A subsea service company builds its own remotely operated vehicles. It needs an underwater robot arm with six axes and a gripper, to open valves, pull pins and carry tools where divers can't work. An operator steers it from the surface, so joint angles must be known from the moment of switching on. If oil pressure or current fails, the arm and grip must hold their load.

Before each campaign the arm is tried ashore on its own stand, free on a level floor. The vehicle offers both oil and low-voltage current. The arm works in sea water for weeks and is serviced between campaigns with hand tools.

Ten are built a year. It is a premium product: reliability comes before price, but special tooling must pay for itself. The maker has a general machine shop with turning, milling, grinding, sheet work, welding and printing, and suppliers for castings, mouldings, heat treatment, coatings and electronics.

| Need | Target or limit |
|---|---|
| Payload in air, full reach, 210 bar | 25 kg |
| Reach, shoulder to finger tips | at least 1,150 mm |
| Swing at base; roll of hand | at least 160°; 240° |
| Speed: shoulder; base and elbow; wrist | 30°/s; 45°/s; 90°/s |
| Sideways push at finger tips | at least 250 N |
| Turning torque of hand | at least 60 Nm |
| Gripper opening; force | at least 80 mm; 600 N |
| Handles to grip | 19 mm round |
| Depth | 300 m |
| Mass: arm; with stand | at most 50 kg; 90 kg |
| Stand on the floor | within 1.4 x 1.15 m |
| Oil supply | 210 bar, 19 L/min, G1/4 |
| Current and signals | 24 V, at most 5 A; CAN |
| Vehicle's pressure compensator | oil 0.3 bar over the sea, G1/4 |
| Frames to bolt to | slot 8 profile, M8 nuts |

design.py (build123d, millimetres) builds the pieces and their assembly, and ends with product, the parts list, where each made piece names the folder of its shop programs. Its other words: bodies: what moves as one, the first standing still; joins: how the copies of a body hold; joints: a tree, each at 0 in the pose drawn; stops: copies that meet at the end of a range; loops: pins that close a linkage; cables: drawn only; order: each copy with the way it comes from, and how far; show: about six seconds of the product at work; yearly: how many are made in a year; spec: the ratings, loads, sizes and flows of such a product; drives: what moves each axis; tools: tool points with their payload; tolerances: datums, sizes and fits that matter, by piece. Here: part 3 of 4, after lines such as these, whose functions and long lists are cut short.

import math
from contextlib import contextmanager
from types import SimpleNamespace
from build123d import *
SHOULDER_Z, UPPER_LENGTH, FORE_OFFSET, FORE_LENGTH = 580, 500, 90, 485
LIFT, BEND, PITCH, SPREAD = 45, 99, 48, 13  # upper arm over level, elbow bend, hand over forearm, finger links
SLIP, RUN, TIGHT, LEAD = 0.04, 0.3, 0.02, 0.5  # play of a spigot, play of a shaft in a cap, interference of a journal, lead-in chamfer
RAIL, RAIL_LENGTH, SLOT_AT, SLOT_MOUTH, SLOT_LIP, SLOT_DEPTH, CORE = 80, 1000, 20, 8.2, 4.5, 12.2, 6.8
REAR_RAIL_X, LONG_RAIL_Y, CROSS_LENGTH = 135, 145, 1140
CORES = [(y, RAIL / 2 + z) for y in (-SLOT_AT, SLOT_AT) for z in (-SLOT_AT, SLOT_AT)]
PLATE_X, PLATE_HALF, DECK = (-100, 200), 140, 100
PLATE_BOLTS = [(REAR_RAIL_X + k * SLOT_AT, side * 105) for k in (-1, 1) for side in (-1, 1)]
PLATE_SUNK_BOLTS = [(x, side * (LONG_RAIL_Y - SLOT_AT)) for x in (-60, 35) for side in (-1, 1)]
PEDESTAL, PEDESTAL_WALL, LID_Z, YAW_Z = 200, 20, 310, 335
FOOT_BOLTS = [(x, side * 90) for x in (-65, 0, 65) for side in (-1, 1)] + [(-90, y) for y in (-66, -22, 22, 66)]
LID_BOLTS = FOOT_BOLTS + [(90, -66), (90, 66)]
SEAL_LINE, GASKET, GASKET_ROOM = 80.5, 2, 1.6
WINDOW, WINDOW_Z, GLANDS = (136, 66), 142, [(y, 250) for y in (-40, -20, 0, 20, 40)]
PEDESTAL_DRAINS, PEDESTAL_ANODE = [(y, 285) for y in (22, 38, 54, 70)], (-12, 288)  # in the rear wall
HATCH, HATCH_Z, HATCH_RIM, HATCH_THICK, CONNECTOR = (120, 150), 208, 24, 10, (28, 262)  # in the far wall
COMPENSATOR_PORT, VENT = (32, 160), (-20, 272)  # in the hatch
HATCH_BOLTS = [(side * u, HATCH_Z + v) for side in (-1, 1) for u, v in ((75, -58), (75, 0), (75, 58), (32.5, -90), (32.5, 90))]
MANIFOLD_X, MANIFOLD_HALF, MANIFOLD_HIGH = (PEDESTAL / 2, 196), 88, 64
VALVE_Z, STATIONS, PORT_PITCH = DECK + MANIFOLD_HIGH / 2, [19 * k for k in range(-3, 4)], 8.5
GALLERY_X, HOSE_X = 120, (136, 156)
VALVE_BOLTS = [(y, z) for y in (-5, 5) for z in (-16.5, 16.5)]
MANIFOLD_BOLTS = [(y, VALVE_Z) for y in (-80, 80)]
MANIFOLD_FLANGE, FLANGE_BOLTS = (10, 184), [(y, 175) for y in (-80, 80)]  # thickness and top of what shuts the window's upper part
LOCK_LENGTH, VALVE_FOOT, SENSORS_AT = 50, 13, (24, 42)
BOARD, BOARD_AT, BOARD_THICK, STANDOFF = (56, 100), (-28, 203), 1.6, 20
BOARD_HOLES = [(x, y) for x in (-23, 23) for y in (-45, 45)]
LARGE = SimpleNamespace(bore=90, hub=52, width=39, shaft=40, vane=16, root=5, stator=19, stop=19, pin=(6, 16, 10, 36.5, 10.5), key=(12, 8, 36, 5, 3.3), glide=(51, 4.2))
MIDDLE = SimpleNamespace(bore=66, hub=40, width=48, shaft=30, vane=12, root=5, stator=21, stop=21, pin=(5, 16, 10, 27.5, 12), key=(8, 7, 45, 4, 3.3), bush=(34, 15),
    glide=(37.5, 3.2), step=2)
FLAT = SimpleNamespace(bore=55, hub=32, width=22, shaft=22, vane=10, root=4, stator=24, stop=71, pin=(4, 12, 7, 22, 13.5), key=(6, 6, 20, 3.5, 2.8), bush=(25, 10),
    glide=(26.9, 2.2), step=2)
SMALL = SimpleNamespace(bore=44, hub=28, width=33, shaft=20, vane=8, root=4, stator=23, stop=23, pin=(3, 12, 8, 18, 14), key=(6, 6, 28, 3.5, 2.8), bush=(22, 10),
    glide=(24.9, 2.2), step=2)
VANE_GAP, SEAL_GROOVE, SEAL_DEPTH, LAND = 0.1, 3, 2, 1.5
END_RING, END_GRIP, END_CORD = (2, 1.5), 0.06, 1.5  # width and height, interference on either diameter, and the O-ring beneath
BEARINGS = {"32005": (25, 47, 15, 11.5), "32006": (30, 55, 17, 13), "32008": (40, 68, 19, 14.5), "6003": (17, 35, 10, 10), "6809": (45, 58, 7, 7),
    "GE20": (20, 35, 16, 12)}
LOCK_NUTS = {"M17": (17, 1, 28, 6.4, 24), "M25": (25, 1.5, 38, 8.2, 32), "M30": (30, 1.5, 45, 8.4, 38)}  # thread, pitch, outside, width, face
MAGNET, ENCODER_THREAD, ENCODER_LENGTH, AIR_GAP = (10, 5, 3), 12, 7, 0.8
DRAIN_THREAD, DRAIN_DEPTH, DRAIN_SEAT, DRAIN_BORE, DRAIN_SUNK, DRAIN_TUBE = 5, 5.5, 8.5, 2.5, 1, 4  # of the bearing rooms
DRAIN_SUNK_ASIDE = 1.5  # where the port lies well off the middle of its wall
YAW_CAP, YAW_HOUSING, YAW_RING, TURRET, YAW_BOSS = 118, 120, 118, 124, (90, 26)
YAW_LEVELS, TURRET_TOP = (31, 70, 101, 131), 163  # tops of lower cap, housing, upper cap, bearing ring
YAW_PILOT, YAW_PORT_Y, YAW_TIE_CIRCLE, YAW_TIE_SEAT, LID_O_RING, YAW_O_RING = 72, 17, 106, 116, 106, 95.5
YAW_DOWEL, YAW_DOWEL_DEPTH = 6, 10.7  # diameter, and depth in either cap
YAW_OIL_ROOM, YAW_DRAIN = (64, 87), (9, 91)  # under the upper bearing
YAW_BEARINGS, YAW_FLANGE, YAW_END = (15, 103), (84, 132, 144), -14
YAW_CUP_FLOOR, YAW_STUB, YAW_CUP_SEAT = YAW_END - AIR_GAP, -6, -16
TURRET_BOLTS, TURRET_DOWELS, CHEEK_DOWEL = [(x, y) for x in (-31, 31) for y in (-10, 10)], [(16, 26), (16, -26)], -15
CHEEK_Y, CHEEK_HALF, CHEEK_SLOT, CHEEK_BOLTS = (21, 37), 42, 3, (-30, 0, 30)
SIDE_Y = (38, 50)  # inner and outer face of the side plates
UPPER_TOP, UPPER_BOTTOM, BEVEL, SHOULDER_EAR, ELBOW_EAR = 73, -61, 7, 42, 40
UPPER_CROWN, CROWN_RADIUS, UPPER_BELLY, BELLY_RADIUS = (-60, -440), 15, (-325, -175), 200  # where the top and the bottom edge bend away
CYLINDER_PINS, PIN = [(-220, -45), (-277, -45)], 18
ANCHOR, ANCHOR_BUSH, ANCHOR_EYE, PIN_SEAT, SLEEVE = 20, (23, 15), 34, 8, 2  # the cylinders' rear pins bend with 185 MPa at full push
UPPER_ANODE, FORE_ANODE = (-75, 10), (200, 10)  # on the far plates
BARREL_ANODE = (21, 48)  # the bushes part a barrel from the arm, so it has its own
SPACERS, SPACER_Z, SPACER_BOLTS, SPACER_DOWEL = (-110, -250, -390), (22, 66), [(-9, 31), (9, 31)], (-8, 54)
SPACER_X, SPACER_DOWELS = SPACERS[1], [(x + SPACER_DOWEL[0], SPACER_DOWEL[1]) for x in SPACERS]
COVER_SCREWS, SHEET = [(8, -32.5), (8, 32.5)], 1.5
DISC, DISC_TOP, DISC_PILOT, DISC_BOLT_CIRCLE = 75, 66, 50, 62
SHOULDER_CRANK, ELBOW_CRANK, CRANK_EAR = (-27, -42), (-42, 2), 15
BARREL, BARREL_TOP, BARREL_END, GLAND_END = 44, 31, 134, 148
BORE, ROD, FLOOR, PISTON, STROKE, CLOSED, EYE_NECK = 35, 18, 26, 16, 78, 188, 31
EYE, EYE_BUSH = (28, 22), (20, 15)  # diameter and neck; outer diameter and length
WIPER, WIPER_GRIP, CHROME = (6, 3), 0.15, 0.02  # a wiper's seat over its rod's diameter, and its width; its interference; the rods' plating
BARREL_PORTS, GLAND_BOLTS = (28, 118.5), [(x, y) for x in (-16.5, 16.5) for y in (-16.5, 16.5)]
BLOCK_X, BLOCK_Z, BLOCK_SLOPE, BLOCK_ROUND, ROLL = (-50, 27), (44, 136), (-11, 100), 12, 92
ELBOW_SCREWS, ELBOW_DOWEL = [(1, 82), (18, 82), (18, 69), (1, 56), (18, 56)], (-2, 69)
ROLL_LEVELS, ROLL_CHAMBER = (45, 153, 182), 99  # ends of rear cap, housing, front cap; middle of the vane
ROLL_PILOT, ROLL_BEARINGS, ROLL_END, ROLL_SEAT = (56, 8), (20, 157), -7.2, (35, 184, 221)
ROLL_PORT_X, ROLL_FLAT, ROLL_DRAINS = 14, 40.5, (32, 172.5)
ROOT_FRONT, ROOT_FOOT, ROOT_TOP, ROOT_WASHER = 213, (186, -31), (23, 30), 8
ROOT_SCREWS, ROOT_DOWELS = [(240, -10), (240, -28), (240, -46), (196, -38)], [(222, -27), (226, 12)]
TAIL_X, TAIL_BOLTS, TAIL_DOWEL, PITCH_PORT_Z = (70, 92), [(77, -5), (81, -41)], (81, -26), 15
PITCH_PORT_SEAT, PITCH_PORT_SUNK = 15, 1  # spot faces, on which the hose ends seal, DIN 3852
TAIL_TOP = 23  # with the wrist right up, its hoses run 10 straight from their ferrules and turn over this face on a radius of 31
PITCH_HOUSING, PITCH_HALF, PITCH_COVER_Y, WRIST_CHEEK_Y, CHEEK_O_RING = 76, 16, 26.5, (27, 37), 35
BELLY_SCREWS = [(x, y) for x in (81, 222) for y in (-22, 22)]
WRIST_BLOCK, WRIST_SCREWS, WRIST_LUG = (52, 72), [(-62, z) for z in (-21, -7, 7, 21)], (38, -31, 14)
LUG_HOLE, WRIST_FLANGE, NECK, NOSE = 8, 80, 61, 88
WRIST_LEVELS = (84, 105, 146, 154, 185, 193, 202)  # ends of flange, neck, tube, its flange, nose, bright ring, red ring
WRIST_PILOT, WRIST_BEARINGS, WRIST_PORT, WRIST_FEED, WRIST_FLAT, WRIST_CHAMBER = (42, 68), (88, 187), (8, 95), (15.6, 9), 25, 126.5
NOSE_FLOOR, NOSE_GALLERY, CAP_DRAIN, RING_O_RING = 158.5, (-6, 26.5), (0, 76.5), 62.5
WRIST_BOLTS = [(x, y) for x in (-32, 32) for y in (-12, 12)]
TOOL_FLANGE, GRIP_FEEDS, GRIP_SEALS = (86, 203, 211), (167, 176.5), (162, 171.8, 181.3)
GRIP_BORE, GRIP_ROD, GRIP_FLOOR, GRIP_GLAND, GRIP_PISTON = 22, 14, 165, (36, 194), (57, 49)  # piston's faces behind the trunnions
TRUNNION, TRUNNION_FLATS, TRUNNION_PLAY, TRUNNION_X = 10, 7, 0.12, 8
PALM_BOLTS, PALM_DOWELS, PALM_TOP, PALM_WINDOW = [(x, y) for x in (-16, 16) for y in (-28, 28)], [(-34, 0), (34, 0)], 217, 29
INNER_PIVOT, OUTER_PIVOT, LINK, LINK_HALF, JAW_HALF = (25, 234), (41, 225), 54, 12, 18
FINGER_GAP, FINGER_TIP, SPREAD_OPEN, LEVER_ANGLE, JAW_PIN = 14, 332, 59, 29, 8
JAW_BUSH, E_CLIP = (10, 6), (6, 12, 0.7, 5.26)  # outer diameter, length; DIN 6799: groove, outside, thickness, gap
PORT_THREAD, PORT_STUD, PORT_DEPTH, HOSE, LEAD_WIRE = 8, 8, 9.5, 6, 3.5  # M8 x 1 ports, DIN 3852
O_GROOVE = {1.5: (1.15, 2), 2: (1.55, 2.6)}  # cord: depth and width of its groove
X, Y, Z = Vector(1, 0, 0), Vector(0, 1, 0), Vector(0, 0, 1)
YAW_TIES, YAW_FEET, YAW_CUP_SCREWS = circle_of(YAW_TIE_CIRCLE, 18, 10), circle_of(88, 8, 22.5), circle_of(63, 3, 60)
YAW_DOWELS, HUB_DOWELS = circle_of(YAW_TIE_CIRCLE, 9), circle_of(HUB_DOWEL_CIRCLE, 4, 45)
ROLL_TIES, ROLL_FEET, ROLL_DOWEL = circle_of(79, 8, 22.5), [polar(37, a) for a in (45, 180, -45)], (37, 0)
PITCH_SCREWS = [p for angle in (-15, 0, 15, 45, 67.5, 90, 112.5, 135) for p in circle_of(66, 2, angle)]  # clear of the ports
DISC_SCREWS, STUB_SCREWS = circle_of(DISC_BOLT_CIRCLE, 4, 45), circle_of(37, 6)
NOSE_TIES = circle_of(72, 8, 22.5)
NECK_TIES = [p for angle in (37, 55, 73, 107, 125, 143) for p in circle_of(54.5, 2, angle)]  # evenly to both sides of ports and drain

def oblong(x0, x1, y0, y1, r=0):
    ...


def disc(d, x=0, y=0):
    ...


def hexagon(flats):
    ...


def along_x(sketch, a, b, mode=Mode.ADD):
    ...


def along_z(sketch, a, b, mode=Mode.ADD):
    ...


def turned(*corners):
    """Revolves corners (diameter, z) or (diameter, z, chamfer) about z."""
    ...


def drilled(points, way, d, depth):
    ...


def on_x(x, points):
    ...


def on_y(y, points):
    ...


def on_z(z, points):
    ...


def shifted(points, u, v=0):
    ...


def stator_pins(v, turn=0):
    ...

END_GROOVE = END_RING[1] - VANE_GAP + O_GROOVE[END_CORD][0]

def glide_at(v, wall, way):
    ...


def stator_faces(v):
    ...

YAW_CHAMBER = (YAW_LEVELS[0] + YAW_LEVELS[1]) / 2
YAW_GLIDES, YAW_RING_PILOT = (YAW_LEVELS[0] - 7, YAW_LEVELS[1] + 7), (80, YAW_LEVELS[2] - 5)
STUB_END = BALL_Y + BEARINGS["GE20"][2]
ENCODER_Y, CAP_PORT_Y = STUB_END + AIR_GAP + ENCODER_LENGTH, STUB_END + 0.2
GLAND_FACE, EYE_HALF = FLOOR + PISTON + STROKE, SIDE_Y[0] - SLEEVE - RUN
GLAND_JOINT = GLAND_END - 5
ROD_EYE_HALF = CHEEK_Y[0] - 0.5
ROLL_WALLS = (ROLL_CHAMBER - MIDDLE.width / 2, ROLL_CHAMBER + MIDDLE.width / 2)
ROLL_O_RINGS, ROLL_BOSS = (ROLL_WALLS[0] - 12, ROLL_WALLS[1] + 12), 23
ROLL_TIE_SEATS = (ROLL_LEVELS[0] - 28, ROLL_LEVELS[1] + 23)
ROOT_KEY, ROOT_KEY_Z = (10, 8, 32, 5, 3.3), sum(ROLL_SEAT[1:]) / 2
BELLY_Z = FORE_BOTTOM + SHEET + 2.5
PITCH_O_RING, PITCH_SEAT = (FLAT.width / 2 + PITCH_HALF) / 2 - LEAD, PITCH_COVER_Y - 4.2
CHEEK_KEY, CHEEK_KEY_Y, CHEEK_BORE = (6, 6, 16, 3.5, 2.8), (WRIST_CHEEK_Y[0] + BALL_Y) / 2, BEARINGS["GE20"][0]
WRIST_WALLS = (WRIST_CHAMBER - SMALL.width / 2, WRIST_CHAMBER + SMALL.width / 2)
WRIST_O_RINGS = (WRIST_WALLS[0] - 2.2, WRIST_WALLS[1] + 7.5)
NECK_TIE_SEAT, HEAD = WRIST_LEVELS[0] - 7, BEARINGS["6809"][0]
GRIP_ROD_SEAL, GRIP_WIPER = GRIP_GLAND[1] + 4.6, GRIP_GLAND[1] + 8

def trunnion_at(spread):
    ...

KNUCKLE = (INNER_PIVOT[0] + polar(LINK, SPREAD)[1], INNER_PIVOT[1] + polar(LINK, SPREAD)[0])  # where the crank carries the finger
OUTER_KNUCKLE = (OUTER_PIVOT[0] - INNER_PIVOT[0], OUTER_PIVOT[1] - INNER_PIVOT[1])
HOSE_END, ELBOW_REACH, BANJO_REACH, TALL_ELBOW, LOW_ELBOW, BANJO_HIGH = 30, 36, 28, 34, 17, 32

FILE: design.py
def elbow_fitting(high):
    """A swaged hose end on a bent tube; the hose leaves along +x."""
    bend = 10
    with BuildPart() as fitting:
        with BuildLine() as path:
            FilletPolyline((0, 0, 5), (0, 0, high), (ELBOW_REACH - 17, 0, high), radius=bend)
        sweep(Plane.XY.offset(5) * disc(5.5), path.line)
        along_x(disc(8.5, 0, high), ELBOW_REACH - 18, ELBOW_REACH)
        along_z(hexagon(12), 0, min(12, high - bend - 1))
        along_z(disc(PORT_THREAD), -PORT_STUD, 0)
        with BuildLine() as passage:
            FilletPolyline((0, 0, -PORT_STUD), (0, 0, high), (ELBOW_REACH, 0, high), radius=bend)
        sweep(Plane.XY.offset(-PORT_STUD) * disc(3), passage.line, mode=Mode.SUBTRACT)
    return fitting.part


def banjo(d, stud, body, top, high, nipple, reach, ways, bore):
    """It swivels on its hollow screw, which a key tightens from above; its nipples point along x."""
    with BuildPart() as fitting:
        turned((0, -stud), (d, -stud, 0.4), (d, 0), (body, 0), (body, top, 0.5), (0, top))
        for way in ways:
            along_x(disc(nipple, 0, high), 0, way * reach)
        for way in ways:
            along_x(disc(bore, 0, high), 0, way * reach, Mode.SUBTRACT)
        along_z(disc(bore + 0.4), -stud, high + bore / 2 + 0.3, Mode.SUBTRACT)
        along_z(hexagon(0.6 * d), top - 0.45 * d, top, Mode.SUBTRACT)
    return fitting.part


DRAIN_STUD, DRAIN_HIGH, DRAIN_REACH = 4, 5, 11


def drain_fitting(*ways):
    return banjo(DRAIN_THREAD, DRAIN_STUD, 8, 2 * DRAIN_HIGH, DRAIN_HIGH, 3.5, DRAIN_REACH, ways, 2)


def screw_plug(d, length, head):
    with BuildPart() as plug:
        turned((0, -length), (d, -length, 0.06 * d), (d, 0), (head, 0), (head, 3, 0.5), (0, 3))
        along_z(hexagon(d / 2), 3 - d / 2, 3, Mode.SUBTRACT)
    return plug.part


CABLE_TIE, TIE_HEAD = (4.8, 1.3), (8, 7.9, 5.6)  # width and thickness of the strap; length, width and height of the head


def cable_tie(bundle):
    """Closed round the y axis, with its tail cut flush."""
    (width, thick), (long, wide, high), r = CABLE_TIE, TIE_HEAD, bundle / 2
    with BuildPart() as tie:
        with Locations((-r - thick / 2, 0, -r - high / 2)):
            Box(long, wide, high)
            fillet(tie.edges().filter_by(Axis.Z), long / 5)
            fillet(tie.faces().sort_by(Axis.Z)[0].edges(), thick / 3)
            Box(2 * thick, width + 0.6, high, mode=Mode.SUBTRACT)
            Box(thick, width, high)
        with BuildSketch(Plane.XZ):  # the strap leaves the head sideways and comes back down into it
            for size, mode in ((r + thick, Mode.ADD), (r, Mode.SUBTRACT)):
                Circle(size, mode=mode)
                with Locations((-size / 2, -size / 2)):
                    Rectangle(size, size, mode=mode)
        extrude(amount=width / 2, both=True)
    return tie.part


def lock_valve():
    """A sandwich body along z, with x up: four passages, and two ports for the pressure sensors."""
    with BuildPart() as valve:
        along_z(oblong(-20.5, 20.5, -9, 9, 1), 0, LOCK_LENGTH)
        drilled([(v, u, 0) for u, v in VALVE_BOLTS], Z, 4.3, LOCK_LENGTH)
        drilled([(k * PORT_PITCH, 0, 0) for k in (-1.5, -0.5, 0.5, 1.5)], Z, 3.5, LOCK_LENGTH)
        drilled([(20.5, 0, z) for z in SENSORS_AT], -X, 5, 5.5)
    return valve.part


def servo_valve():
    with BuildPart() as valve:
        along_z(oblong(-20.5, 20.5, -9, 9, 1), 0, VALVE_FOOT)
        along_z(oblong(-12, 12, -9, 9, 4), VALVE_FOOT, 32)  # torque motor
        drilled([(v, u, 0) for u, v in VALVE_BOLTS], Z, 4.3, VALVE_FOOT)
    return valve.part


def pressure_sensor():
    with BuildPart() as sensor:
        turned((0, -5), (5, -5, 0.4), (5, 0), (12, 0), (12, 12, 0.2), (0, 12))
        along_z(hexagon(10), 12, 18)
    return sensor.part


def encoder_magnet():
    with BuildPart() as magnet:
        along_z(disc(MAGNET[0]), 0, MAGNET[1])
        along_z(disc(MAGNET[2]), 0, MAGNET[1], Mode.SUBTRACT)
    return magnet.part


# ======================================================================================================
WORLD, YAW, TURRET_AT = Pos(), Pos(0, 0, YAW_Z), Pos(0, 0, SHOULDER_Z)
UPPER = TURRET_AT * Rot(0, LIFT, 0)
ELBOW = UPPER * Pos(-UPPER_LENGTH, 0, 0) * Rot(0, -BEND, 0)
FORE = ELBOW * Pos(-FORE_LENGTH, 0, FORE_OFFSET)
WRIST = FORE * Rot(0, PITCH, 0)
OUTWARD, NEAR, FAR, OVER = Rot(0, -90, 0), Rot(90, 0, 0), Rot(-90, 0, 0), Rot(180, 0, 0)  # z along the link, to -y, to +y, turned over
ROLLER = ELBOW * Pos(BLOCK_X[0], 0, FORE_OFFSET) * OUTWARD
PITCHER = FORE * FAR
TOOL = WRIST * OUTWARD


def spot(frame, *point):
    return (frame * Pos(*point)).position


def toward(frame, way):
    return spot(frame, *way) - frame.position


def facing(frame, points, way):
    """Places at the points, with z along way."""
    return [frame * Plane(p, z_dir=way).location for p in points]


def cylinder_frame(pin, crank):
    """At the rear pin, with z to the crank pin and x to the top of the upper arm; and the distance of the pins."""
    rear = spot(UPPER, pin[0], 0, pin[1])
    way = (crank - rear).normalized()
    up = way.cross(Y) * math.copysign(1, way.cross(Y).dot(toward(UPPER, Z)))
    return Plane(rear, x_dir=up, z_dir=way).location, (crank - rear).length


CRANK_PINS = {"shoulder": spot(TURRET_AT, SHOULDER_CRANK[0], 0, SHOULDER_CRANK[1]), "elbow": spot(ELBOW, ELBOW_CRANK[0], 0, ELBOW_CRANK[1])}
CYLINDERS = {name: cylinder_frame(pin, CRANK_PINS[name]) for name, pin in zip(CRANK_PINS, CYLINDER_PINS)}
SPREAD_SHUT = math.degrees(math.asin(math.sin(math.radians(SPREAD)) - FINGER_GAP / LINK))
HANDS = {"upper": TOOL, "lower": TOOL * Rot(0, 0, 180)}

# ======================================================================================================
# Order of assembly. put() enters copies with their place, their body and the way they come in.
PLACES, BODIES, JOINS, BENCH = {}, {"base": []}, [], [[]]


def put(name, body, places, way=None, travel=40):
    """Copies come from way, or else along their own z. Gives their names."""
    names, steps = [], {}
    for place in places if isinstance(places, list) else [places]:
        PLACES.setdefault(name, []).append(place)
        names.append(f"{name}-{len(PLACES[name])}")
        steps.setdefault(tuple(round(c, 5) for c in (toward(place, Z) if way is None else way)), []).append(names[-1])
    BODIES.setdefault(body, []).extend(names)
    BENCH[-1] += [{"put": copies, "from": list(source), "travel": travel} if BENCH[-1] or k else {"put": copies}
        for k, (source, copies) in enumerate(steps.items())]
    return names


@contextmanager
def aside(name, way, travel):
    """What is put inside is built on the bench, and then comes in from way."""
    BENCH.append([])
    yield
    steps = BENCH.pop()
    BENCH[-1] += [{"group": name, "steps": steps}, {"put": ["@" + name], "from": list(way), "travel": travel} if BENCH[-1] else {"put": ["@" + name]}]


def join(copies, to, how="press"):
    JOINS.extend([copy, other, how] for copy in copies for other in to)


def screws(size, body, frame, points, way, kind="Cap screw"):
    """way points into the work."""
    return put(f"{kind} {size}", body, facing(frame, points, -way), travel=int(size.split("x")[1]) + 12)


def dowels(size, body, frame, points, way, sunk, into):
    join(put(f"Dowel {size}", body, facing(frame, [Vector(p) + way * sunk for p in points], -way), travel=sunk + 25), into)


def bearing(code, place, housing, shaft, way=None, travel=45):
    outer = put(f"Bearing {code} outer", housing, place, way, travel)
    inner = put(f"Bearing {code} inner", shaft, place, way, travel)
    together = BENCH[-1].pop()["put"]
    BENCH[-1][-1]["put"] += together
    return outer, inner


def keys(key, body, shaft, d, heights):
    """Until then a dummy key, rounded to the shaft, fills the seat, so that no glide ring meets its edges."""
    put("Key {}x{}x{}".format(*key), body, [shaft * Pos(d / 2 - key[3], 0, z) * Rot(0, 90, 0) for z in heights], travel=15)


def stretched(name, body, place):
    """An elastic loop, opened over what it sits on."""
    put(name, body, place)
    BENCH[-1][-1] = {"put": BENCH[-1][-1]["put"], "in_place": "opened"}


def cartridge(v, size, housing, shaft_body, body, vane_at, stator_at, way, travel):
    """The stator is laid on the rotor's hub from the side, and both go into the housing through a fitting cone that covers the bore's sharp edge,
    so that no seal meets an edge. Then all three slide over the key. housing is a name and a place; gives the copies of housing and rotor."""
    keys(v.key, shaft_body, vane_at, v.shaft, [0])
    with aside(f"{size} cartridge", way, travel):
        rotor_copy = put(f"{size} rotor", shaft_body, vane_at)
        put(f"{size} vane seal", shaft_body, vane_at * NEAR, toward(vane_at, X), 30)
        with aside(f"{size} stator", toward(stator_at, X), 30):
            stator_copy = put(f"{size} stator", body, stator_at)
            stretched(f"{size} stator seal", body, stator_at * NEAR)
            for side in (-1, 1):
                dowels("{}x{}".format(*v.pin), body, stator_at, on_z(side * stator_faces(v)[2], stator_pins(v)), Z * -side, v.pin[2], stator_copy)
        housing_copy = put(housing[0], body, housing[1], way, 2 * v.width + 20)
    return housing_copy, rotor_copy


def line_cap(v, size, body, frame, wall, way, cap):
    """Shaft seal, bush and end ring, put in from the chamber; way points from there into the cap."""
    inward, source = frame * Pos(0, 0, wall) * (OVER if way < 0 else WORLD), toward(frame, Z * -way)
    if v is not LARGE:
        put(f"Glide ring {v.shaft}", body, inward * Pos(0, 0, glide_at(v, 0, 1)), source, 25)
        join(put("Bush {}x{}x{}".format(v.shaft, *v.bush), body, inward, source, 20), cap)
    put(f"O-ring {v.hub - 2 * END_RING[0]}x{END_CORD}", body, inward * Pos(0, 0, END_GROOVE - O_GROOVE[END_CORD][0] / 2), source, 10)
    join(put(f"{size} end ring", body, inward * Pos(0, 0, -VANE_GAP), source, 10), cap)


def encoder(place, housing):
    """place: the shaft's end, with z pointing away from it."""
    return put("Encoder", housing, place * Pos(0, 0, AIR_GAP + ENCODER_LENGTH), travel=70)


def magnet(place, body, shaft):
    join(put("Encoder magnet", body, place * Pos(0, 0, -MAGNET[1]), travel=10), shaft, "glue")


def drain(name, kind, body, frame, point, way, leave):
    """way points out of the wall, and the first nipple along leave."""
    DRAINS[name] = (body, frame * Plane(point, x_dir=leave, z_dir=way).location)
    put(kind, *DRAINS[name], travel=10)


def anode(body, frame, point, way):
    put("Anode", body, facing(frame, [point], way), travel=12)

def pivot(name, frame, side, body, shaft_body):
    """The cap of one side of a pitch joint, with bearing and lip seal, on its plate. The seal faces the case oil that fills the cap."""
    axis, port = frame * (FAR if side > 0 else NEAR) * Rot(0, 0, 0 if name == "pitch" else -90), (DISC / 2 - DRAIN_SUNK, 0, CAP_PORT_Y)
    with aside(f"{shaft_body} cap {side}", toward(axis, Z), 20):
        cap = put("Encoder cap" if side > 0 else "Pivot cap", body, axis)
        outer, _ = bearing("GE20", axis * Pos(0, 0, STUB_END) * OVER, body, shaft_body)
        join(outer + put("Lip seal 30x40x7", body, axis * Pos(0, 0, SIDE_Y[0]), toward(axis, -Z), 15), cap)
        if side > 0:
            ENCODERS[name] = (body, axis * Pos(0, 0, ENCODER_Y))
            encoder(axis * Pos(0, 0, STUB_END), body)
            drain(name, "Drain elbow" if name == "elbow" else "Drain tee", body, axis, port, X, -Y if name == "pitch" else Y)
    screws("M4x16", body, axis, on_z(SIDE_Y[0] + 4.5, DISC_SCREWS), Z)


def cheek_and_stub(name, body, frame, side, way, leave):
    """The stub's nipple points along leave, away from the rod."""
    axis = frame * (FAR if side > 0 else NEAR)
    with aside(name.lower(), way, 40):
        cheek = put(name, body, frame)
        stub = put("Stub axle", body, axis, travel=25)
        join(stub, cheek)
        screws("M5x10", body, axis, on_z(CHEEK_Y[0] + 5, STUB_SCREWS), Z)
        drain(f"{body} stub {side}", "Drain elbow", body, frame, (0, side * CHEEK_Y[0], 0), Y * -side, leave)
        if side > 0:
            magnet(axis * Pos(0, 0, STUB_END), body, stub)


def cylinder(name, way, travel):
    (frame, length), barrel_body, rod_body = CYLINDERS[name], f"{name} barrel", f"{name} rod"
    piston, ahead = frame * Pos(0, 0, FLOOR + length - CLOSED), toward(frame, Z)
    with aside(f"{name} cylinder", way, travel):
        barrel = put("Barrel", barrel_body, frame)
        join(put("Bush 20x23x15", barrel_body, [frame * turn * Pos(0, 0, EYE_HALF - LEAD - ANCHOR_BUSH[1]) for turn in (NEAR, FAR)], travel=25), barrel)
        anode(barrel_body, frame, *on_y(BARREL / 2, [BARREL_ANODE]), Y)
        with aside(f"{name} piston", ahead, 125):
            put("Piston rod", rod_body, piston)
            put("Guide ring 35", rod_body, piston * Pos(0, 0, 4.5), -ahead, 12)
            put("Piston seal 35", rod_body, piston * Pos(0, 0, 11.1), ahead, 150)
        with aside(f"{name} gland", ahead, 150):
            gland = put("Gland", barrel_body, frame)
            put("Rod seal 18x26x5", barrel_body, frame * Pos(0, 0, GLAND_JOINT - 1) * OVER, ahead, 15)
            join(put("Bush 18x20x15", barrel_body, frame * Pos(0, 0, GLAND_FACE), -ahead, 25), gland)
            put("O-ring 31x2", barrel_body, frame * Pos(0, 0, GLAND_FACE + 7), -ahead, 15)
        with aside(f"{name} gland cover", ahead, 150):
            cover = put("Gland cover", barrel_body, frame)
            join(put("Wiper 18x24x3", barrel_body, frame * Pos(0, 0, GLAND_END - WIPER[1]), travel=10), cover)
        screws("M5x25", barrel_body, frame, on_z(GLAND_END, GLAND_BOLTS), -Z, "Tie screw")
        with aside(f"{name} eye", ahead, 25):
            eye = put("Rod eye", rod_body, frame * Pos(0, 0, length))
            join(put("Bush 18x20x15", rod_body, [frame * Pos(0, 0, length) * turn * Pos(0, 0, ROD_EYE_HALF - LEAD - EYE_BUSH[1]) for turn in (NEAR, FAR)], travel=25), eye)
        back = 1 if name == "shoulder" else -1  # both pairs of hoses leave toward the shoulder
        FITTINGS[name] = (barrel_body, [frame * Pos(BARREL_TOP, 0, z) * Plane((0, 0, 0), x_dir=Z * back, z_dir=X).location * Rot(0, 0, a)
            for z, a in zip(BARREL_PORTS, (-20, 20))])
        put("Low hose elbow", *FITTINGS[name], travel=12)


def crank_pin(body, frame, crank):
    put("Crank pin", body, frame * Pos(crank[0], 0, crank[1]) * NEAR, travel=85)
    screws("M5x5", body, frame, [(crank[0] - (PIN - 1) / 2 - 5, side * sum(CHEEK_Y) / 2, crank[1]) for side in (-1, 1)], X, "Set screw")


def elbows(name, kind, body, frame, points, way, leave):
    FITTINGS[name] = (body, FITTINGS.get(name, (0, []))[1] + [frame * Plane(p, x_dir=leave, z_dir=way).location for p in points])
    put(kind, body, FITTINGS[name][1][-len(points):], travel=12)


FITTINGS, ENCODERS, DRAINS = {}, {}, {}  # for each function: the body and the places of its hose ends, its encoder and its drain
FUNCTIONS = ("wrist roll", "shoulder", "pitch", "yaw", "grip", "elbow", "roll")  # in the order of the manifold's stations

# ---- Stand
put("Cross rail", "base", Pos(REAR_RAIL_X, 0, 0))
for side in (-1, 1):  # the screws' heads slide into the cross rails' slots, and are tightened through their holes
    with aside(f"long rail {side}", Y * side, CROSS_LENGTH / 2):
        rail_at = Pos(REAR_RAIL_X - RAIL / 2 - RAIL_LENGTH / 2, side * LONG_RAIL_Y, 0)
        put("Long rail", "base", rail_at)
        for end in (-1, 1):
            screws("M8x20", "base", rail_at, on_x(end * (RAIL_LENGTH / 2 + SLOT_LIP), CORES), X * -end, "Button screw")
for x, y in PLATE_SUNK_BOLTS[::-1]:
    put("Slot nut", "base", Pos(x, y, RAIL - SLOT_LIP), -X, RAIL_LENGTH)
for x, y in PLATE_BOLTS:
    put("Slot nut", "base", Pos(x, y, RAIL - SLOT_LIP) * Rot(0, 0, 90), Y * math.copysign(1, y), CROSS_LENGTH / 2)
put("Cross rail", "base", Pos(REAR_RAIL_X - RAIL - RAIL_LENGTH, 0, 0) * Rot(0, 0, 180), Y, CROSS_LENGTH)

# ---- Pedestal
with aside("pedestal", Z, 40):
    put("Base plate", "base", WORLD)
    put("Pedestal seal", "base", Pos(0, 0, DECK - GASKET_ROOM))
    pedestal = put("Pedestal", "base", WORLD)
    screws("M8x25", "base", WORLD, on_z(RAIL + 9, FOOT_BOLTS), Z)
screws("M8x30", "base", WORLD, on_z(DECK, PLATE_BOLTS), -Z, "Black screw")
screws("M8x20", "base", WORLD, on_z(DECK - 10, PLATE_SUNK_BOLTS), -Z)
VALVES = [Pos(MANIFOLD_X[0], y, VALVE_Z) * OUTWARD for y in STATIONS]
with aside("valve pack", X, 110):
    put("Manifold", "base", WORLD)
    put("Window seal", "base", Plane.YZ.offset(PEDESTAL / 2 + GASKET_ROOM - GASKET).location, -X)
    GALLERIES = [(GALLERY_X, VALVE_Z + k * 1.5 * PORT_PITCH) for k in (1, -1)]
    put("Screw plug", "base", facing(WORLD, on_y(-MANIFOLD_HALF, GALLERIES), -Y), travel=15)
    put("Supply union", "base", facing(WORLD, on_y(MANIFOLD_HALF, GALLERIES), Y), travel=20)
    put("Lock valve", "base", VALVES)
    put("Servo valve", "base", [at * Pos(0, 0, LOCK_LENGTH) for at in VALVES])
    screws("M4x70", "base", WORLD, [(MANIFOLD_X[0] - LOCK_LENGTH - VALVE_FOOT, y + u, VALVE_Z + v) for y in STATIONS for u, v in VALVE_BOLTS], X)
    put("Pressure sensor", "base", facing(WORLD, [spot(at, 20.5, 0, z) for at in VALVES for z in SENSORS_AT], Z), travel=15)
screws("M6x100", "base", WORLD, on_x(MANIFOLD_X[1] - 6, MANIFOLD_BOLTS), -X, "Tie screw")
screws("M6x20", "base", WORLD, on_x(MANIFOLD_X[0] + MANIFOLD_FLANGE[0], FLANGE_BOLTS), -X)
# A socket tightens each hose end's cartridge; the hose's stem plugs into it afterwards and swivels there.
put("Hose end", "base", [Pos(x, y, DECK + MANIFOLD_HIGH) for y in STATIONS for x in HOSE_X], travel=12)
put("Cable gland", "base", facing(WORLD, on_x(PEDESTAL / 2, GLANDS), X), travel=15)
for name, port_at in zip(("to yaw", "to wrist", "to roll", "to shoulder"), on_x(PEDESTAL / 2, PEDESTAL_DRAINS)):
    drain(name, "Drain elbow", "base", WORLD, port_at, X, Z)
anode("base", WORLD, (PEDESTAL / 2, *PEDESTAL_ANODE), X)
put("Pedestal seal", "base", Pos(0, 0, LID_Z + GASKET_ROOM - GASKET))

# ---- Yaw actuator on the lid
with aside("yaw actuator", Z, 80):
    yaw_shaft = put("Yaw shaft", "turret", YAW * Rot(0, 0, 180))
    dowels("8x20", "turret", YAW, on_z(YAW_FLANGE[2], TURRET_DOWELS), -Z, 10, yaw_shaft)  # while the bare flange can lie on an anvil
    magnet(YAW * Pos(0, 0, YAW_END) * OVER, "turret", yaw_shaft)
    with aside("yaw bearing ring", -Z, 160):
        yaw_ring = put("Yaw bearing ring", "base", YAW)
        outer_copy, inner_copy = bearing("32008", YAW * Pos(0, 0, YAW_BEARINGS[1]), "base", "turret")
        join(outer_copy + put("Lip seal 50x72x8", "base", YAW * Pos(0, 0, YAW_LEVELS[3]) * OVER, Z), yaw_ring)
        put("O-ring 77x1.5", "base", YAW * Pos(0, 0, YAW_RING_PILOT[1] + 2.5), -Z, 10)
    join(inner_copy, yaw_shaft)
    with aside("yaw upper cap", -Z, 130):
        yaw_cap = put("Yaw upper cap", "base", YAW)
        line_cap(LARGE, "Large", "base", YAW, YAW_LEVELS[1], 1, yaw_cap)
        put("Glide ring 40", "base", YAW * Pos(0, 0, YAW_GLIDES[1]), -Z, 15)
        put("O-ring 94x1.5", "base", YAW * Pos(0, 0, YAW_LEVELS[1] + O_GROOVE[1.5][0] / 2), -Z, 10)
        dowels("6x60", "base", YAW, on_z(YAW_LEVELS[1], YAW_DOWELS), Z, YAW_DOWEL_DEPTH, yaw_cap)
        drain("yaw", "Drain elbow", "base", YAW, (YAW_DRAIN[0], YAW_CAP / 2 - DRAIN_SUNK_ASIDE, YAW_DRAIN[1]), Y, X)
    middle = YAW * Pos(0, 0, YAW_CHAMBER)
    yaw_housing, yaw_rotor = cartridge(LARGE, "Large", ("Yaw housing", YAW), "turret", "base", middle * Rot(0, 0, 180), middle, -Z, 100)
    with aside("yaw lower cap", -Z, 60):
        yaw_cap = put("Yaw lower cap", "base", YAW)
        line_cap(LARGE, "Large", "base", YAW, YAW_LEVELS[0], -1, yaw_cap)
        put("Glide ring 40", "base", YAW * Pos(0, 0, YAW_GLIDES[0]), Z, 15)
        put("O-ring 94x1.5", "base", YAW * Pos(0, 0, YAW_LEVELS[0] - O_GROOVE[1.5][0] / 2), Z, 10)
    screws("M6x100", "base", YAW, on_z(YAW_TIE_SEAT, YAW_TIES), -Z, "Tie screw")
    outer_copy, inner_copy = bearing("32006", YAW * Pos(0, 0, YAW_BEARINGS[0]) * OVER, "base", "turret")
    join(outer_copy, yaw_cap)
    join(inner_copy, yaw_shaft)
    put("Lock nut M30", "turret", YAW * Pos(0, 0, YAW_BEARINGS[0] - BEARINGS["32006"][2] - LOCK_NUTS["M30"][3]), -Z, 20)
    put("Yaw encoder cup", "base", YAW, -Z, 20)
    screws("M3x16", "base", YAW, on_z(YAW_CUP_SEAT, YAW_CUP_SCREWS), Z)
    ENCODERS["yaw"] = ("base", YAW * Pos(0, 0, YAW_CUP_FLOOR - ENCODER_LENGTH) * OVER)
    encoder(YAW * Pos(0, 0, YAW_END) * OVER, "base")
    elbows("yaw", "Tall hose elbow", "base", YAW, [(YAW_BOSS[0], side * YAW_PORT_Y, YAW_CHAMBER) for side in (-1, 1)], X, -Z)
    with aside("lid", -Z, 60):
        put("Pedestal lid", "base", WORLD)
        put("O-ring 104x2", "base", YAW * Pos(0, 0, -O_GROOVE[2][0] / 2), travel=10)
    screws("M8x30", "base", WORLD, on_z(LID_Z + 9, YAW_FEET), Z)
screws("M8x30", "base", WORLD, on_z(YAW_Z - 9, LID_BOLTS), -Z)

# ---- Boards, stacked on the hatch, each opposite its valve
BOARDS = [Pos(BOARD_AT[0], PEDESTAL / 2 - STANDOFF - k * (STANDOFF + BOARD_THICK), BOARD_AT[1]) * NEAR for k in range(len(FUNCTIONS))]
with aside("board pack", Y, 190):
    put("Hatch", "base", WORLD)
    put("Hatch seal", "base", Pos(0, PEDESTAL / 2 + GASKET_ROOM, 0) * NEAR)
    put("Underwater connector", "base", facing(WORLD, on_y(PEDESTAL / 2 + HATCH_THICK, [CONNECTOR]), Y), travel=25)
    put("Supply union", "base", facing(WORLD, on_y(PEDESTAL / 2 + HATCH_THICK, [COMPENSATOR_PORT]), Y), travel=20)
    put("Vent valve", "base", facing(WORLD, on_y(PEDESTAL / 2 + HATCH_THICK, [VENT]), Y), travel=20)
    for board_at in BOARDS:
        put("Standoff", "base", [board_at * Pos(x, y, -STANDOFF) for x, y in BOARD_HOLES], travel=12)
        put("Axis board", "base", board_at, travel=20)
    screws("M3x6", "base", BOARDS[-1], on_z(BOARD_THICK, BOARD_HOLES), -Z)
screws("M6x12", "base", WORLD, on_y(PEDESTAL / 2 + HATCH_THICK - 6, HATCH_BOLTS), -Y)

# ---- Turret and shoulder cylinder
with aside("turret", Z, 40):
    turret = put("Turret", "turret", YAW)
    dowels("8x16", "turret", YAW, [(CHEEK_DOWEL, side * sum(CHEEK_Y) / 2, TURRET_TOP - CHEEK_SLOT) for side in (-1, 1)], -Z, 8, turret)
    for side, name in ((-1, "Shoulder cheek"), (1, "Shoulder cheek far")):
        cheek_and_stub(name, "turret", TURRET_AT, side, Z, X)
    screws("M8x25", "turret", YAW, [(x, side * sum(CHEEK_Y) / 2, YAW_FLANGE[2] + 8.5) for x in CHEEK_BOLTS for side in (-1, 1)], Z)
screws("M8x20", "turret", YAW, on_z(TURRET_TOP - 9, TURRET_BOLTS), -Z)
cylinder("shoulder", toward(CYLINDERS["shoulder"][0], -Z), 80)
crank_pin("turret", TURRET_AT, SHOULDER_CRANK)

# ---- Upper arm, closed round the turret and the elbow
ELBOW_AXIS, PIN_AXES = UPPER * Pos(-UPPER_LENGTH, 0, 0), [UPPER * Pos(x, 0, z) for x, z in CYLINDER_PINS]
with aside("far side of the upper arm", Y, 110):
    plate_copy = put("Upper plate far", "upper arm", UPPER)
    pivot("shoulder", UPPER, 1, "upper arm", "turret")
    pivot("elbow", ELBOW_AXIS, 1, "upper arm", "elbow")
    anode("upper arm", UPPER, *on_y(SIDE_Y[1], [UPPER_ANODE]), Y)
    dowels("8x16", "upper arm", UPPER, on_y(SIDE_Y[0], SPACER_DOWELS), Y, 8, plate_copy)
    put("Spacer", "upper arm", UPPER * Pos(SPACER_X, 0, 0), -Y)
    put("Cylinder pin", "upper arm", [at * NEAR for at in PIN_AXES], travel=20)
    screws("M8x16", "upper arm", UPPER, on_y(SIDE_Y[1], CYLINDER_PINS), -Y, "Button screw")
    put("Pin sleeve", "upper arm", [at * FAR for at in PIN_AXES], -Y, 90)
with aside("elbow", -Y, 110):
    elbow_block = put("Elbow block", "elbow", ELBOW)
    for side, name in ((-1, "Elbow cheek near"), (1, "Elbow cheek far")):
        dowels("8x20", "elbow", ELBOW, on_y(side * CHEEK_Y[0], [ELBOW_DOWEL]), Y * -side, 8, elbow_block)
        cheek_and_stub(name, "elbow", ELBOW, side, Y * side, Z)
        screws("M6x25", "elbow", ELBOW, on_y(side * (ROLL / 2 - 6.5), ELBOW_SCREWS), Y * -side)
    cylinder("elbow", toward(CYLINDERS["elbow"][0], -Z), 80)
    crank_pin("elbow", ELBOW, ELBOW_CRANK)
put("Pin sleeve", "upper arm", [at * NEAR for at in PIN_AXES], travel=30)
with aside("near side of the upper arm", -Y, 40):
    plate_copy = put("Upper plate near", "upper arm", UPPER)
    pivot("shoulder", UPPER, -1, "upper arm", "turret")
    pivot("elbow", ELBOW_AXIS, -1, "upper arm", "elbow")
    dowels("8x16", "upper arm", UPPER, on_y(-SIDE_Y[0], SPACER_DOWELS), -Y, 8, plate_copy)
screws("M6x90", "upper arm", UPPER, on_y(SIDE_Y[1] - 5, [p for x in SPACERS for p in shifted(SPACER_BOLTS, x)]), -Y)
screws("M8x16", "upper arm", UPPER, on_y(-SIDE_Y[1], CYLINDER_PINS), Y, "Button screw")
put("Hose cover", "upper arm", UPPER * Pos(0, 0, SPACER_Z[1]))
screws("M4x10", "upper arm", UPPER, on_z(SPACER_Z[1] + SHEET, [p for x in SPACERS for p in shifted(COVER_SCREWS, x)]), -Z, "Button screw")

# ---- Forearm roll, with stator and ports on the far side
AHEAD, ROLL_SHAFT = toward(ROLLER, Z), ROLLER * Rot(0, 0, -90)
dowels("8x16", "elbow", ROLLER, on_z(0, [ROLL_DOWEL]), -Z, 8, elbow_block)
with aside("roll actuator", AHEAD, 30):
    roll_shaft = put("Roll shaft", "forearm", ROLL_SHAFT)
    with aside("roll front cap", -AHEAD, 200):
        roll_cap = put("Roll front cap", "elbow", ROLLER)
        line_cap(MIDDLE, "Middle", "elbow", ROLLER, ROLL_WALLS[1], 1, roll_cap)
        put("O-ring 66x2", "elbow", ROLLER * Pos(0, 0, ROLL_O_RINGS[1]), -AHEAD, 20)
        outer_copy, inner_copy = bearing("32006", ROLLER * Pos(0, 0, ROLL_BEARINGS[1]), "elbow", "forearm")
        join(outer_copy + put("Lip seal 40x62x7", "elbow", ROLLER * Pos(0, 0, ROLL_LEVELS[2]) * OVER, AHEAD), roll_cap)
    join(inner_copy, roll_shaft)
    middle = ROLL_SHAFT * Pos(0, 0, ROLL_CHAMBER)
    roll_housing, roll_rotor = cartridge(MIDDLE, "Middle", ("Roll housing", ROLLER), "forearm", "elbow", middle, middle * Rot(0, 0, 180), -AHEAD, 170)
    screws("M6x35", "elbow", ROLLER, on_z(ROLL_TIE_SEATS[1], ROLL_TIES), -Z, "Tie screw")
    with aside("roll rear cap", -AHEAD, 95):
        roll_cap = put("Roll rear cap", "elbow", ROLLER)
        line_cap(MIDDLE, "Middle", "elbow", ROLLER, ROLL_WALLS[0], -1, roll_cap)
        put("O-ring 66x2", "elbow", ROLLER * Pos(0, 0, ROLL_O_RINGS[0]), AHEAD, 20)
        put("O-ring 53x1.5", "elbow", ROLLER * Pos(0, 0, -ROLL_PILOT[1] / 2), -AHEAD, 10)
    screws("M6x40", "elbow", ROLLER, on_z(ROLL_TIE_SEATS[0], ROLL_TIES), Z, "Tie screw")
    outer_copy, inner_copy = bearing("32005", ROLLER * Pos(0, 0, ROLL_BEARINGS[0]) * OVER, "elbow", "forearm")
    join(outer_copy, roll_cap)
    join(inner_copy, roll_shaft)
    put("Lock nut M25", "forearm", ROLLER * Pos(0, 0, ROLL_BEARINGS[0] - BEARINGS["32005"][2] - LOCK_NUTS["M25"][3]), -AHEAD, 20)
    keys(ROOT_KEY, "forearm", ROLL_SHAFT, ROLL_SEAT[0], [ROOT_KEY_Z])
    root = put("Forearm root", "forearm", FORE, AHEAD, 50)  # with the shaft's bare rear end on an anvil, so that the bearings take no force
    join(root, roll_shaft)
    put("Root washer", "forearm", FORE * Pos(ROOT_FRONT, 0, 0) * OUTWARD)
    screws("M12x30", "forearm", FORE, [(ROOT_FRONT - ROOT_WASHER, 0, 0)], X)
    magnet(ROLLER * Pos(0, 0, ROLL_END) * OVER, "forearm", roll_shaft)
    elbows("roll", "Low hose elbow", "elbow", ROLLER, [(side * ROLL_PORT_X, ROLL_FLAT, ROLL_CHAMBER) for side in (-1, 1)], Y, -Z)
    for name, kind, z in zip(("roll rear", "roll front"), ("Drain tee", "Drain elbow"), ROLL_DRAINS):
        drain(name, kind, "elbow", ROLLER, (0, ROLL / 2 - DRAIN_SUNK, z), Y, -Z)
screws("M8x35", "elbow", ROLLER, on_z(-20, ROLL_FEET), Z)
ENCODERS["roll"] = ("elbow", ROLLER * Pos(0, 0, ROLL_END - AIR_GAP - ENCODER_LENGTH) * OVER)
encoder(ROLLER * Pos(0, 0, ROLL_END) * OVER, "elbow")

# ---- Forearm
for side in (-1, 1):
    dowels("10x20", "forearm", FORE, on_y(side * SIDE_Y[0], ROOT_DOWELS), Y * -side, 12, root)
with aside("far side of the forearm", Y, 30):
    plate_copy = put("Fore plate far", "forearm", FORE)
    pivot("pitch", FORE, 1, "forearm", "wrist")
    anode("forearm", FORE, *on_y(SIDE_Y[1], [FORE_ANODE]), Y)
    dowels("8x16", "forearm", FORE, on_y(SIDE_Y[0], [TAIL_DOWEL]), Y, 8, plate_copy)
screws("M6x16", "forearm", FORE, on_y(SIDE_Y[1] - 6, ROOT_SCREWS), -Y)

# ---- Wrist: pitch actuator, roll actuator and gripper
OUT, PITCH_SHAFT, SPINDLE = toward(TOOL, Z), WRIST * FAR * Rot(0, 0, 180), TOOL * Rot(0, 0, 180)
with aside("wrist", -Y, 130):
    pitch_shaft = put("Pitch shaft", "wrist", PITCH_SHAFT)
    magnet(PITCHER * Pos(0, 0, STUB_END), "wrist", pitch_shaft)
    pitch_housing, pitch_rotor = cartridge(FLAT, "Flat", ("Pitch housing", FORE), "wrist", "forearm", PITCH_SHAFT, PITCHER, Y, 110)
    for turn in (NEAR, FAR):
        with aside(f"pitch cover {len(PLACES.get('Pitch cover', []))}", toward(FORE * turn, Z), 55):
            line_cap(FLAT, "Flat", "forearm", FORE * turn, FLAT.width / 2, 1, put("Pitch cover", "forearm", FORE * turn))
            put("O-ring 56x1.5", "forearm", FORE * turn * Pos(0, 0, PITCH_O_RING), toward(FORE * turn, -Z), 10)
        screws("M4x16", "forearm", FORE * turn, on_z(PITCH_SEAT, PITCH_SCREWS), -Z, "Tie screw")
    FITTINGS["pitch"] = ("forearm", facing(FORE, [(TAIL_X[1] - PITCH_PORT_SUNK, 0, side * PITCH_PORT_Z) for side in (-1, 1)], X))
    put("Hose end", *FITTINGS["pitch"], travel=12)
    keys(CHEEK_KEY, "wrist", PITCH_SHAFT, CHEEK_BORE, (-CHEEK_KEY_Y, CHEEK_KEY_Y))
    for side, name, hub_at in ((1, "Wrist cheek far", PITCH_SHAFT), (-1, "Wrist cheek near", PITCH_SHAFT * OVER)):
        with aside(name.lower(), Y * side, 50):
            cheek_copy = put(name, "wrist", WRIST)
            hub_copy = put("Wrist hub", "wrist", hub_at, travel=20)
            join(hub_copy, cheek_copy)
            # The dowels' holes are now reamed through hub and cheek together. The pieces' own programs cut them at that size
            dowels("5x10", "wrist", hub_at, on_z(WRIST_CHEEK_Y[1], HUB_DOWELS), -Z, 10, hub_copy + cheek_copy)
            put("O-ring 33x2", "wrist", hub_at * Pos(0, 0, PITCH_COVER_Y + GASKET_ROOM / 2), Y * -side, 10)
        join(hub_copy, pitch_shaft)
    with aside("wrist roll", OUT, 40):
        spindle = put("Spindle", "hand", SPINDLE)
        magnet(TOOL * Pos(0, 0, WRIST_PILOT[1] + AIR_GAP) * OVER, "hand", spindle)
        with aside("red ring", -OUT, 145):
            red_ring = put("Wrist seal ring", "wrist", TOOL)
            join(put("Lip seal 50x62x7", "wrist", TOOL * Pos(0, 0, WRIST_LEVELS[6]) * OVER, OUT), red_ring)
        with aside("bright ring", -OUT, 135):
            bright_ring = put("Wrist bearing ring", "wrist", TOOL)
            outer_copy, inner_copy = bearing("6809", TOOL * Pos(0, 0, WRIST_BEARINGS[1]), "wrist", "hand")
            join(outer_copy, bright_ring)
            for z, way in zip(WRIST_LEVELS[4:6], (1, -1)):
                put("O-ring 61x1.5", "wrist", TOOL * Pos(0, 0, z + way * O_GROOVE[1.5][0] / 2), OUT * -way, 8)
        join(inner_copy, spindle)
        with aside("wrist nose", -OUT, 130):
            wrist_nose = put("Wrist nose", "wrist", TOOL)
            for z in GRIP_SEALS:
                put("Glide ring 45", "wrist", TOOL * Pos(0, 0, z), OUT, 30)
            line_cap(SMALL, "Small", "wrist", TOOL, WRIST_WALLS[1], 1, wrist_nose)
            put("O-ring 45x1.5", "wrist", TOOL * Pos(0, 0, WRIST_O_RINGS[1]), -OUT, 12)
        middle = TOOL * Pos(0, 0, WRIST_CHAMBER)
        wrist_housing, wrist_rotor = cartridge(SMALL, "Small", ("Wrist housing", TOOL), "hand", "wrist", middle * Rot(0, 0, 180), middle, -OUT, 95)
        screws("M5x55", "wrist", TOOL, on_z(WRIST_LEVELS[2], NOSE_TIES), Z, "Tie screw")
        with aside("wrist cap", -OUT, 55):
            wrist_cap = put("Wrist cap", "wrist", TOOL)
            line_cap(SMALL, "Small", "wrist", TOOL, WRIST_WALLS[0], -1, wrist_cap)
            put("O-ring 45x1.5", "wrist", TOOL * Pos(0, 0, WRIST_O_RINGS[0]), OUT, 12)
            put("O-ring 39x1.5", "wrist", TOOL * Pos(0, 0, (WRIST_PILOT[1] + WRIST_BLOCK[1]) / 2 + 0.2), -OUT, 8)
        screws("M4x35", "wrist", TOOL, on_z(NECK_TIE_SEAT, NECK_TIES), Z, "Tie screw")
        outer_copy, inner_copy = bearing("6003", TOOL * Pos(0, 0, WRIST_BEARINGS[0]) * OVER, "wrist", "hand")
        join(outer_copy, wrist_cap)
        join(inner_copy, spindle)
        put("Lock nut M17", "hand", TOOL * Pos(0, 0, WRIST_BEARINGS[0] - BEARINGS["6003"][2] - LOCK_NUTS["M17"][3]), -OUT, 20)
        put("Wrist block", "wrist", TOOL, -OUT, 15)
        screws("M6x25", "wrist", TOOL, on_z(WRIST_BLOCK[0] + 6, WRIST_BOLTS), Z)
        ENCODERS["wrist roll"] = ("wrist", TOOL * Pos(0, 0, WRIST_PILOT[1] - ENCODER_LENGTH) * OVER)
        encoder(TOOL * Pos(0, 0, WRIST_PILOT[1] + AIR_GAP) * OVER, "wrist")
        elbows("wrist roll", "Banjo hose end", "wrist", TOOL, [(WRIST_FLAT, side * WRIST_PORT[0], WRIST_PORT[1]) for side in (-1, 1)], X, -Z)
        elbows("grip", "Tall hose elbow", "wrist", TOOL, [(NOSE / 2 - 1, 0, GRIP_FEEDS[0])], X, -Z)
        drain("wrist nose", "Drain elbow", "wrist", TOOL, (NOSE_GALLERY[0], NOSE / 2 - DRAIN_SUNK_ASIDE, NOSE_FLOOR), Y, -Z)
        elbows("grip", "Low hose elbow", "wrist", TOOL, [(0, NOSE / 2 - 1, GRIP_FEEDS[1])], Y, -Z)

        GRIP = TOOL * Pos(0, 0, trunnion_at(SPREAD))
        with aside("grip piston", OUT, 50):
            put("Grip rod", "grip piston", GRIP)
            with aside("grip gland", -OUT, 30):
                grip_gland = put("Grip gland", "hand", TOOL)
                put("Glide ring 14", "hand", TOOL * Pos(0, 0, GRIP_ROD_SEAL), -OUT, 10)
                join(put("Wiper 14x20x3", "hand", TOOL * Pos(0, 0, GRIP_WIPER), travel=15), grip_gland)
                put("O-ring 33x1.5", "hand", TOOL * Pos(0, 0, GRIP_GLAND[1] + 5), -OUT, 10)
            grip_piston = put("Grip piston", "grip piston", GRIP, -OUT, 15)
            put("Piston seal 22", "grip piston", GRIP * Pos(0, 0, -sum(GRIP_PISTON) / 2), -OUT, 12)
        TRUNNIONS = {name: hand * Pos(TRUNNION_X, 0, trunnion_at(SPREAD)) * Rot(0, SPREAD - LEVER_ANGLE, 0) for name, hand in HANDS.items()}  # x to the crank's pivot
        for name, at in TRUNNIONS.items():
            put("Grip trunnion", f"{name} trunnion", at * FAR, travel=25)
        dowels("5x8", "hand", TOOL, on_z(TOOL_FLANGE[2], PALM_DOWELS), -Z, 4.5, spindle)
        put("Palm", "hand", TOOL, travel=35)
        screws("M6x12", "hand", TOOL, on_z(PALM_TOP, PALM_BOLTS), -Z)
        for name, hand in HANDS.items():
            for piece, body, (x, z) in (("Finger crank", "crank", INNER_PIVOT), ("Finger link", "link", OUTER_PIVOT)):
                at = hand * Pos(x, 0, z) * Rot(0, SPREAD, 0)
                with aside(f"{name} {body}", toward(TRUNNIONS[name], X), 50):
                    link_copy = put(piece, f"{name} {body}", at)
                    join(put("Bush 8x10x6", f"{name} {body}", [at * Pos(0, 0, s) * turn * Pos(0, 0, LINK_HALF - JAW_BUSH[1]) for turn in (NEAR, FAR)
                        for s in (0, LINK)], travel=15), link_copy)
            knuckle = hand * Pos(KNUCKLE[0], 0, KNUCKLE[1])
            put("Finger", f"{name} finger", knuckle, travel=30)
            for body, frame, pins in (("hand", hand, (INNER_PIVOT, OUTER_PIVOT)), (f"{name} finger", knuckle, ((0, 0), OUTER_KNUCKLE))):
                axes = [Plane(spot(frame, x, 0, z), x_dir=OUT, z_dir=-Y).location for x, z in pins]
                put("Jaw pin", body, axes, travel=45)
                put("E-clip", body, [at * Pos(0, 0, -JAW_HALF - 0.85) * Rot(0, 0, 180) for at in axes], OUT, 12)
    for side in (-1, 1):
        screws("M5x16", "wrist", WRIST, on_y(side * (WRIST_CHEEK_Y[1] - 5), WRIST_SCREWS), Y * -side)
    drain("wrist cap", "Drain tee", "wrist", TOOL, (CAP_DRAIN[0], WRIST_FLANGE / 2 - DRAIN_SUNK, CAP_DRAIN[1]), Y, -Z)
with aside("near side of the forearm", -Y, 40):
    plate_copy = put("Fore plate near", "forearm", FORE)
    pivot("pitch", FORE, -1, "forearm", "wrist")
    dowels("8x16", "forearm", FORE, on_y(-SIDE_Y[0], [TAIL_DOWEL]), -Y, 8, plate_copy)
screws("M6x16", "forearm", FORE, on_y(6 - SIDE_Y[1], ROOT_SCREWS), Y)
screws("M6x90", "forearm", FORE, on_y(SIDE_Y[1] - 5, TAIL_BOLTS), -Y)

put("Belly cover", "forearm", FORE * Pos(0, 0, BELLY_Z - SHEET), toward(FORE, -Z))
screws("M4x6", "forearm", FORE, on_z(BELLY_Z - SHEET, BELLY_SCREWS), Z, "Button screw")

# ---- Ties round the bundles behind the shoulder and over the forearm, with z along the way to the hand
TIES = {"Shoulder cable tie": ("turret", Plane((72, 22, 588), x_dir=(1, 0, 1), z_dir=(-1, -0.4, 1)).location, 31),
        "Forearm cable tie": ("forearm", FORE * Plane((266, 0, 71), x_dir=(-0.62, 0, 1), z_dir=(-1, 0, -0.62)).location, 22)}
for name, (body, tie_at, _) in TIES.items():
    put(name, body, tie_at * Rot(0, 0, -135) * NEAR)
    BENCH[0][-1] = {"put": BENCH[0][-1]["put"], "in_place": "tied"}


# ======================================================================================================
# Hoses and cables
BOW = 115  # of the shoulder loop to the far side, which is the slack for yaw and shoulder
BUNDLE_PITCH = HOSE + 0.2


def via(body, frame, point, way=None):
    return body, spot(frame, *point), None if way is None else toward(frame, way)


def line(d, *points, finish="black rubber"):
    """Where a point has no direction, the line runs from the point before to the point after."""
    ways = [way if way is not None else (at - points[k - 1][1]).normalized() + (points[k + 1][1] - at).normalized() for k, (_, at, way) in enumerate(points)]
    return {"d": d, "finish": finish, "through": [[body, list(at), list(way.normalized())] for (body, at, _), way in zip(points, ways)]}


def into_fitting(name, k, high, reach=ELBOW_REACH):
    body, places = FITTINGS[name]
    return via(body, places[k], (reach, 0, high), -X) if high else via(body, places[k], (0, 0, HOSE_END), -Z)


def from_manifold(name, k):
    return via("base", WORLD, (HOSE_X[k], STATIONS[FUNCTIONS.index(name)], DECK + MANIFOLD_HIGH + HOSE_END), Z)


def in_tie(name, column, row):
    """The lines lie close-packed, in rows from the inside of the bend."""
    body, at, _ = TIES[name]
    return via(body, at, (row * BUNDLE_PITCH * math.sqrt(3) / 2, column * BUNDLE_PITCH, 0), Z)


def shoulder_loop(y, out, *place):
    """Behind the yaw actuator, through the tie and into the top of the upper arm; out is the distance from the innermost hose."""
    return [via("base", WORLD, (157 + out, BOW + 1.8 * y, 400)), via("turret", WORLD, (130 + 0.6 * out, 0.55 * BOW + 1.1 * y, 510 + 0.6 * min(out, 28))),
        in_tie("Shoulder cable tie", *place), via("upper arm", UPPER, (-5, y, 42 + 0.7 * min(out, 28)), -X)]


def along_upper_arm(y, z):
    return [via("upper arm", UPPER, (x, y, z), -X) for x in (SPACERS[0] + 30, SPACERS[-1] - 30)]


def elbow_arch(y, out):
    return [via("elbow", ELBOW, (48 + 0.5 * out, y, 55)), via("elbow", ELBOW, (2 + 0.6 * out, y, 152 + 0.75 * out)), via("elbow", ELBOW, (-105, y, 177 + out))]


def into_forearm(y, z, *place):
    return [in_tie("Forearm cable tie", *place), via("forearm", FORE, (222, y, z), (-1, 0, -0.62))]


def forearm_bight(y, out, way=-X):
    """Hangs between the side plates, and pays out the 120 mm that the wrist takes when it pitches down; it ends at out, over the pitch housing's tail."""
    return [via("forearm", FORE, (x, y, z), along) for x, z, along in ((191, -8, -Z), (160, -39, -X), (129, -8, Z))] + [via("forearm", FORE, out, way)]


def hoses():
    runs = []
    for k, side in enumerate((-1, 1)):
        runs.append([from_manifold("yaw", k), into_fitting("yaw", k, TALL_ELBOW)])
        runs.append([from_manifold("shoulder", k), *shoulder_loop(8 * side, 0, side, -2), *[via("upper arm", UPPER, (-95, -14, 5), -X)] * (1 - k),
            into_fitting("shoulder", k, LOW_ELBOW)])
        runs.append([from_manifold("elbow", k), *shoulder_loop(15 * side, 3, 1.5 * side, -1), via("upper arm", UPPER, (-95, -27 * side, 10), -X),
            via("upper arm", UPPER, (-200, -27 * side, 9), -X), into_fitting("elbow", k, LOW_ELBOW)])
        low, high = along_upper_arm(4 * side, 48), along_upper_arm(4 * side, 57)
        runs.append([from_manifold("pitch", k), *shoulder_loop(4 * side, 9, side / 2, -1), *low, *elbow_arch(4 * side, 0), *into_forearm(4 * side, 38, side / 2, -1),
            into_fitting("pitch", k, 0)])
        runs.append([from_manifold("roll", k), *shoulder_loop(12 + 7 * k, 11, 1 + k, 0), *along_upper_arm(12 + 7 * k, 48), via("elbow", ELBOW, (52, 20 + 8 * k, 55)),
            via("elbow", ELBOW, (5, 52 + 8 * k, 140 + 12 * k)), into_fitting("roll", k, LOW_ELBOW)])
        runs.append([from_manifold("wrist roll", k), *shoulder_loop(-12 - 7 * k, 18, -1 - k, 0), *along_upper_arm(-12 - 7 * k, 57),
            *elbow_arch(-12 - 7 * k, 12 + 12 * k), *into_forearm(-10 - 6 * k, 44 + 4 * k, k / 2 - 1, k),
            *forearm_bight(-10 - 7 * k, (94, -5 - 10 * k, TAIL_TOP + 4)), into_fitting("wrist roll", 1 - k, BANJO_HIGH, BANJO_REACH)])
        runs.append([from_manifold("grip", k), *shoulder_loop(4 * side, 19 + 14 * k, (k - 1) / 2, 1 + k), *high, *elbow_arch(4 * side, 30),
            *into_forearm(4 * side + 12, 49 - 4 * k, (1 + k) / 2, 1 - k), *forearm_bight(11 + 11 * k, (108, 10 + 14 * k, 36), Z - X),
            *[via("wrist", TOOL, (46, 47, 76))] * k, into_fitting("grip", k, LOW_ELBOW if k else TALL_ELBOW)])
    return [line(HOSE, *run) for run in runs]


def drain_tubes():
    """From the pedestal to the bearing rooms of all six joints, along the far side."""
    nipple = lambda name, which, way: via(*DRAINS[name], (which * DRAIN_REACH, 0, DRAIN_HIGH), X * (which * way))
    out_of, into = lambda name, which=1: nipple(name, which, 1), lambda name: nipple(name, 1, -1)
    runs = [[out_of("to yaw"), via("base", WORLD, (103, 52, 355)), into("yaw")],
            [out_of("to shoulder"), via("base", WORLD, (150, BOW + 50, 420)), via("turret", TURRET_AT, (105, 110, -55)), into("shoulder")],
            [out_of("shoulder", -1), *[via("upper arm", UPPER, (x, SIDE_Y[1] + DRAIN_TUBE / 2 + 0.5, SHOULDER_EAR), -X) for x in UPPER_CROWN], into("elbow")],
            [out_of("turret stub 1"), via("turret", TURRET_AT, (DRAIN_REACH + 16, 0, 0), -Y), into("turret stub -1")],
            [out_of("elbow stub 1"), via("elbow", ELBOW, (0, 0, DRAIN_REACH + 16), -Y), into("elbow stub -1")],
            [out_of("to roll"), *shoulder_loop(22, 6, 1, 2), *along_upper_arm(24.5, 52.5), via("elbow", ELBOW, (54, 35, 55)), via("elbow", ELBOW, (18, 60, 98)),
                into("roll rear")],
            [out_of("roll rear", -1), into("roll front")],
            [out_of("to wrist"), *shoulder_loop(0, 14, 0, 0), *along_upper_arm(0, 52.5), *elbow_arch(18, 20), in_tie("Forearm cable tie", 1.2, 0.8),
                via("forearm", FORE, (205, 46, 64)), via("forearm", FORE, (90, 64, 36)), into("pitch")],
            [out_of("pitch", -1), via("forearm", FORE, (15, 105, -30)), via("wrist", TOOL, (-12, 90, 28)), into("wrist cap")],
            [out_of("wrist cap", -1), into("wrist nose")]]
    return [line(DRAIN_TUBE, *run) for run in runs]


def board_of(name):
    return BOARDS[-1 - FUNCTIONS.index(name)]
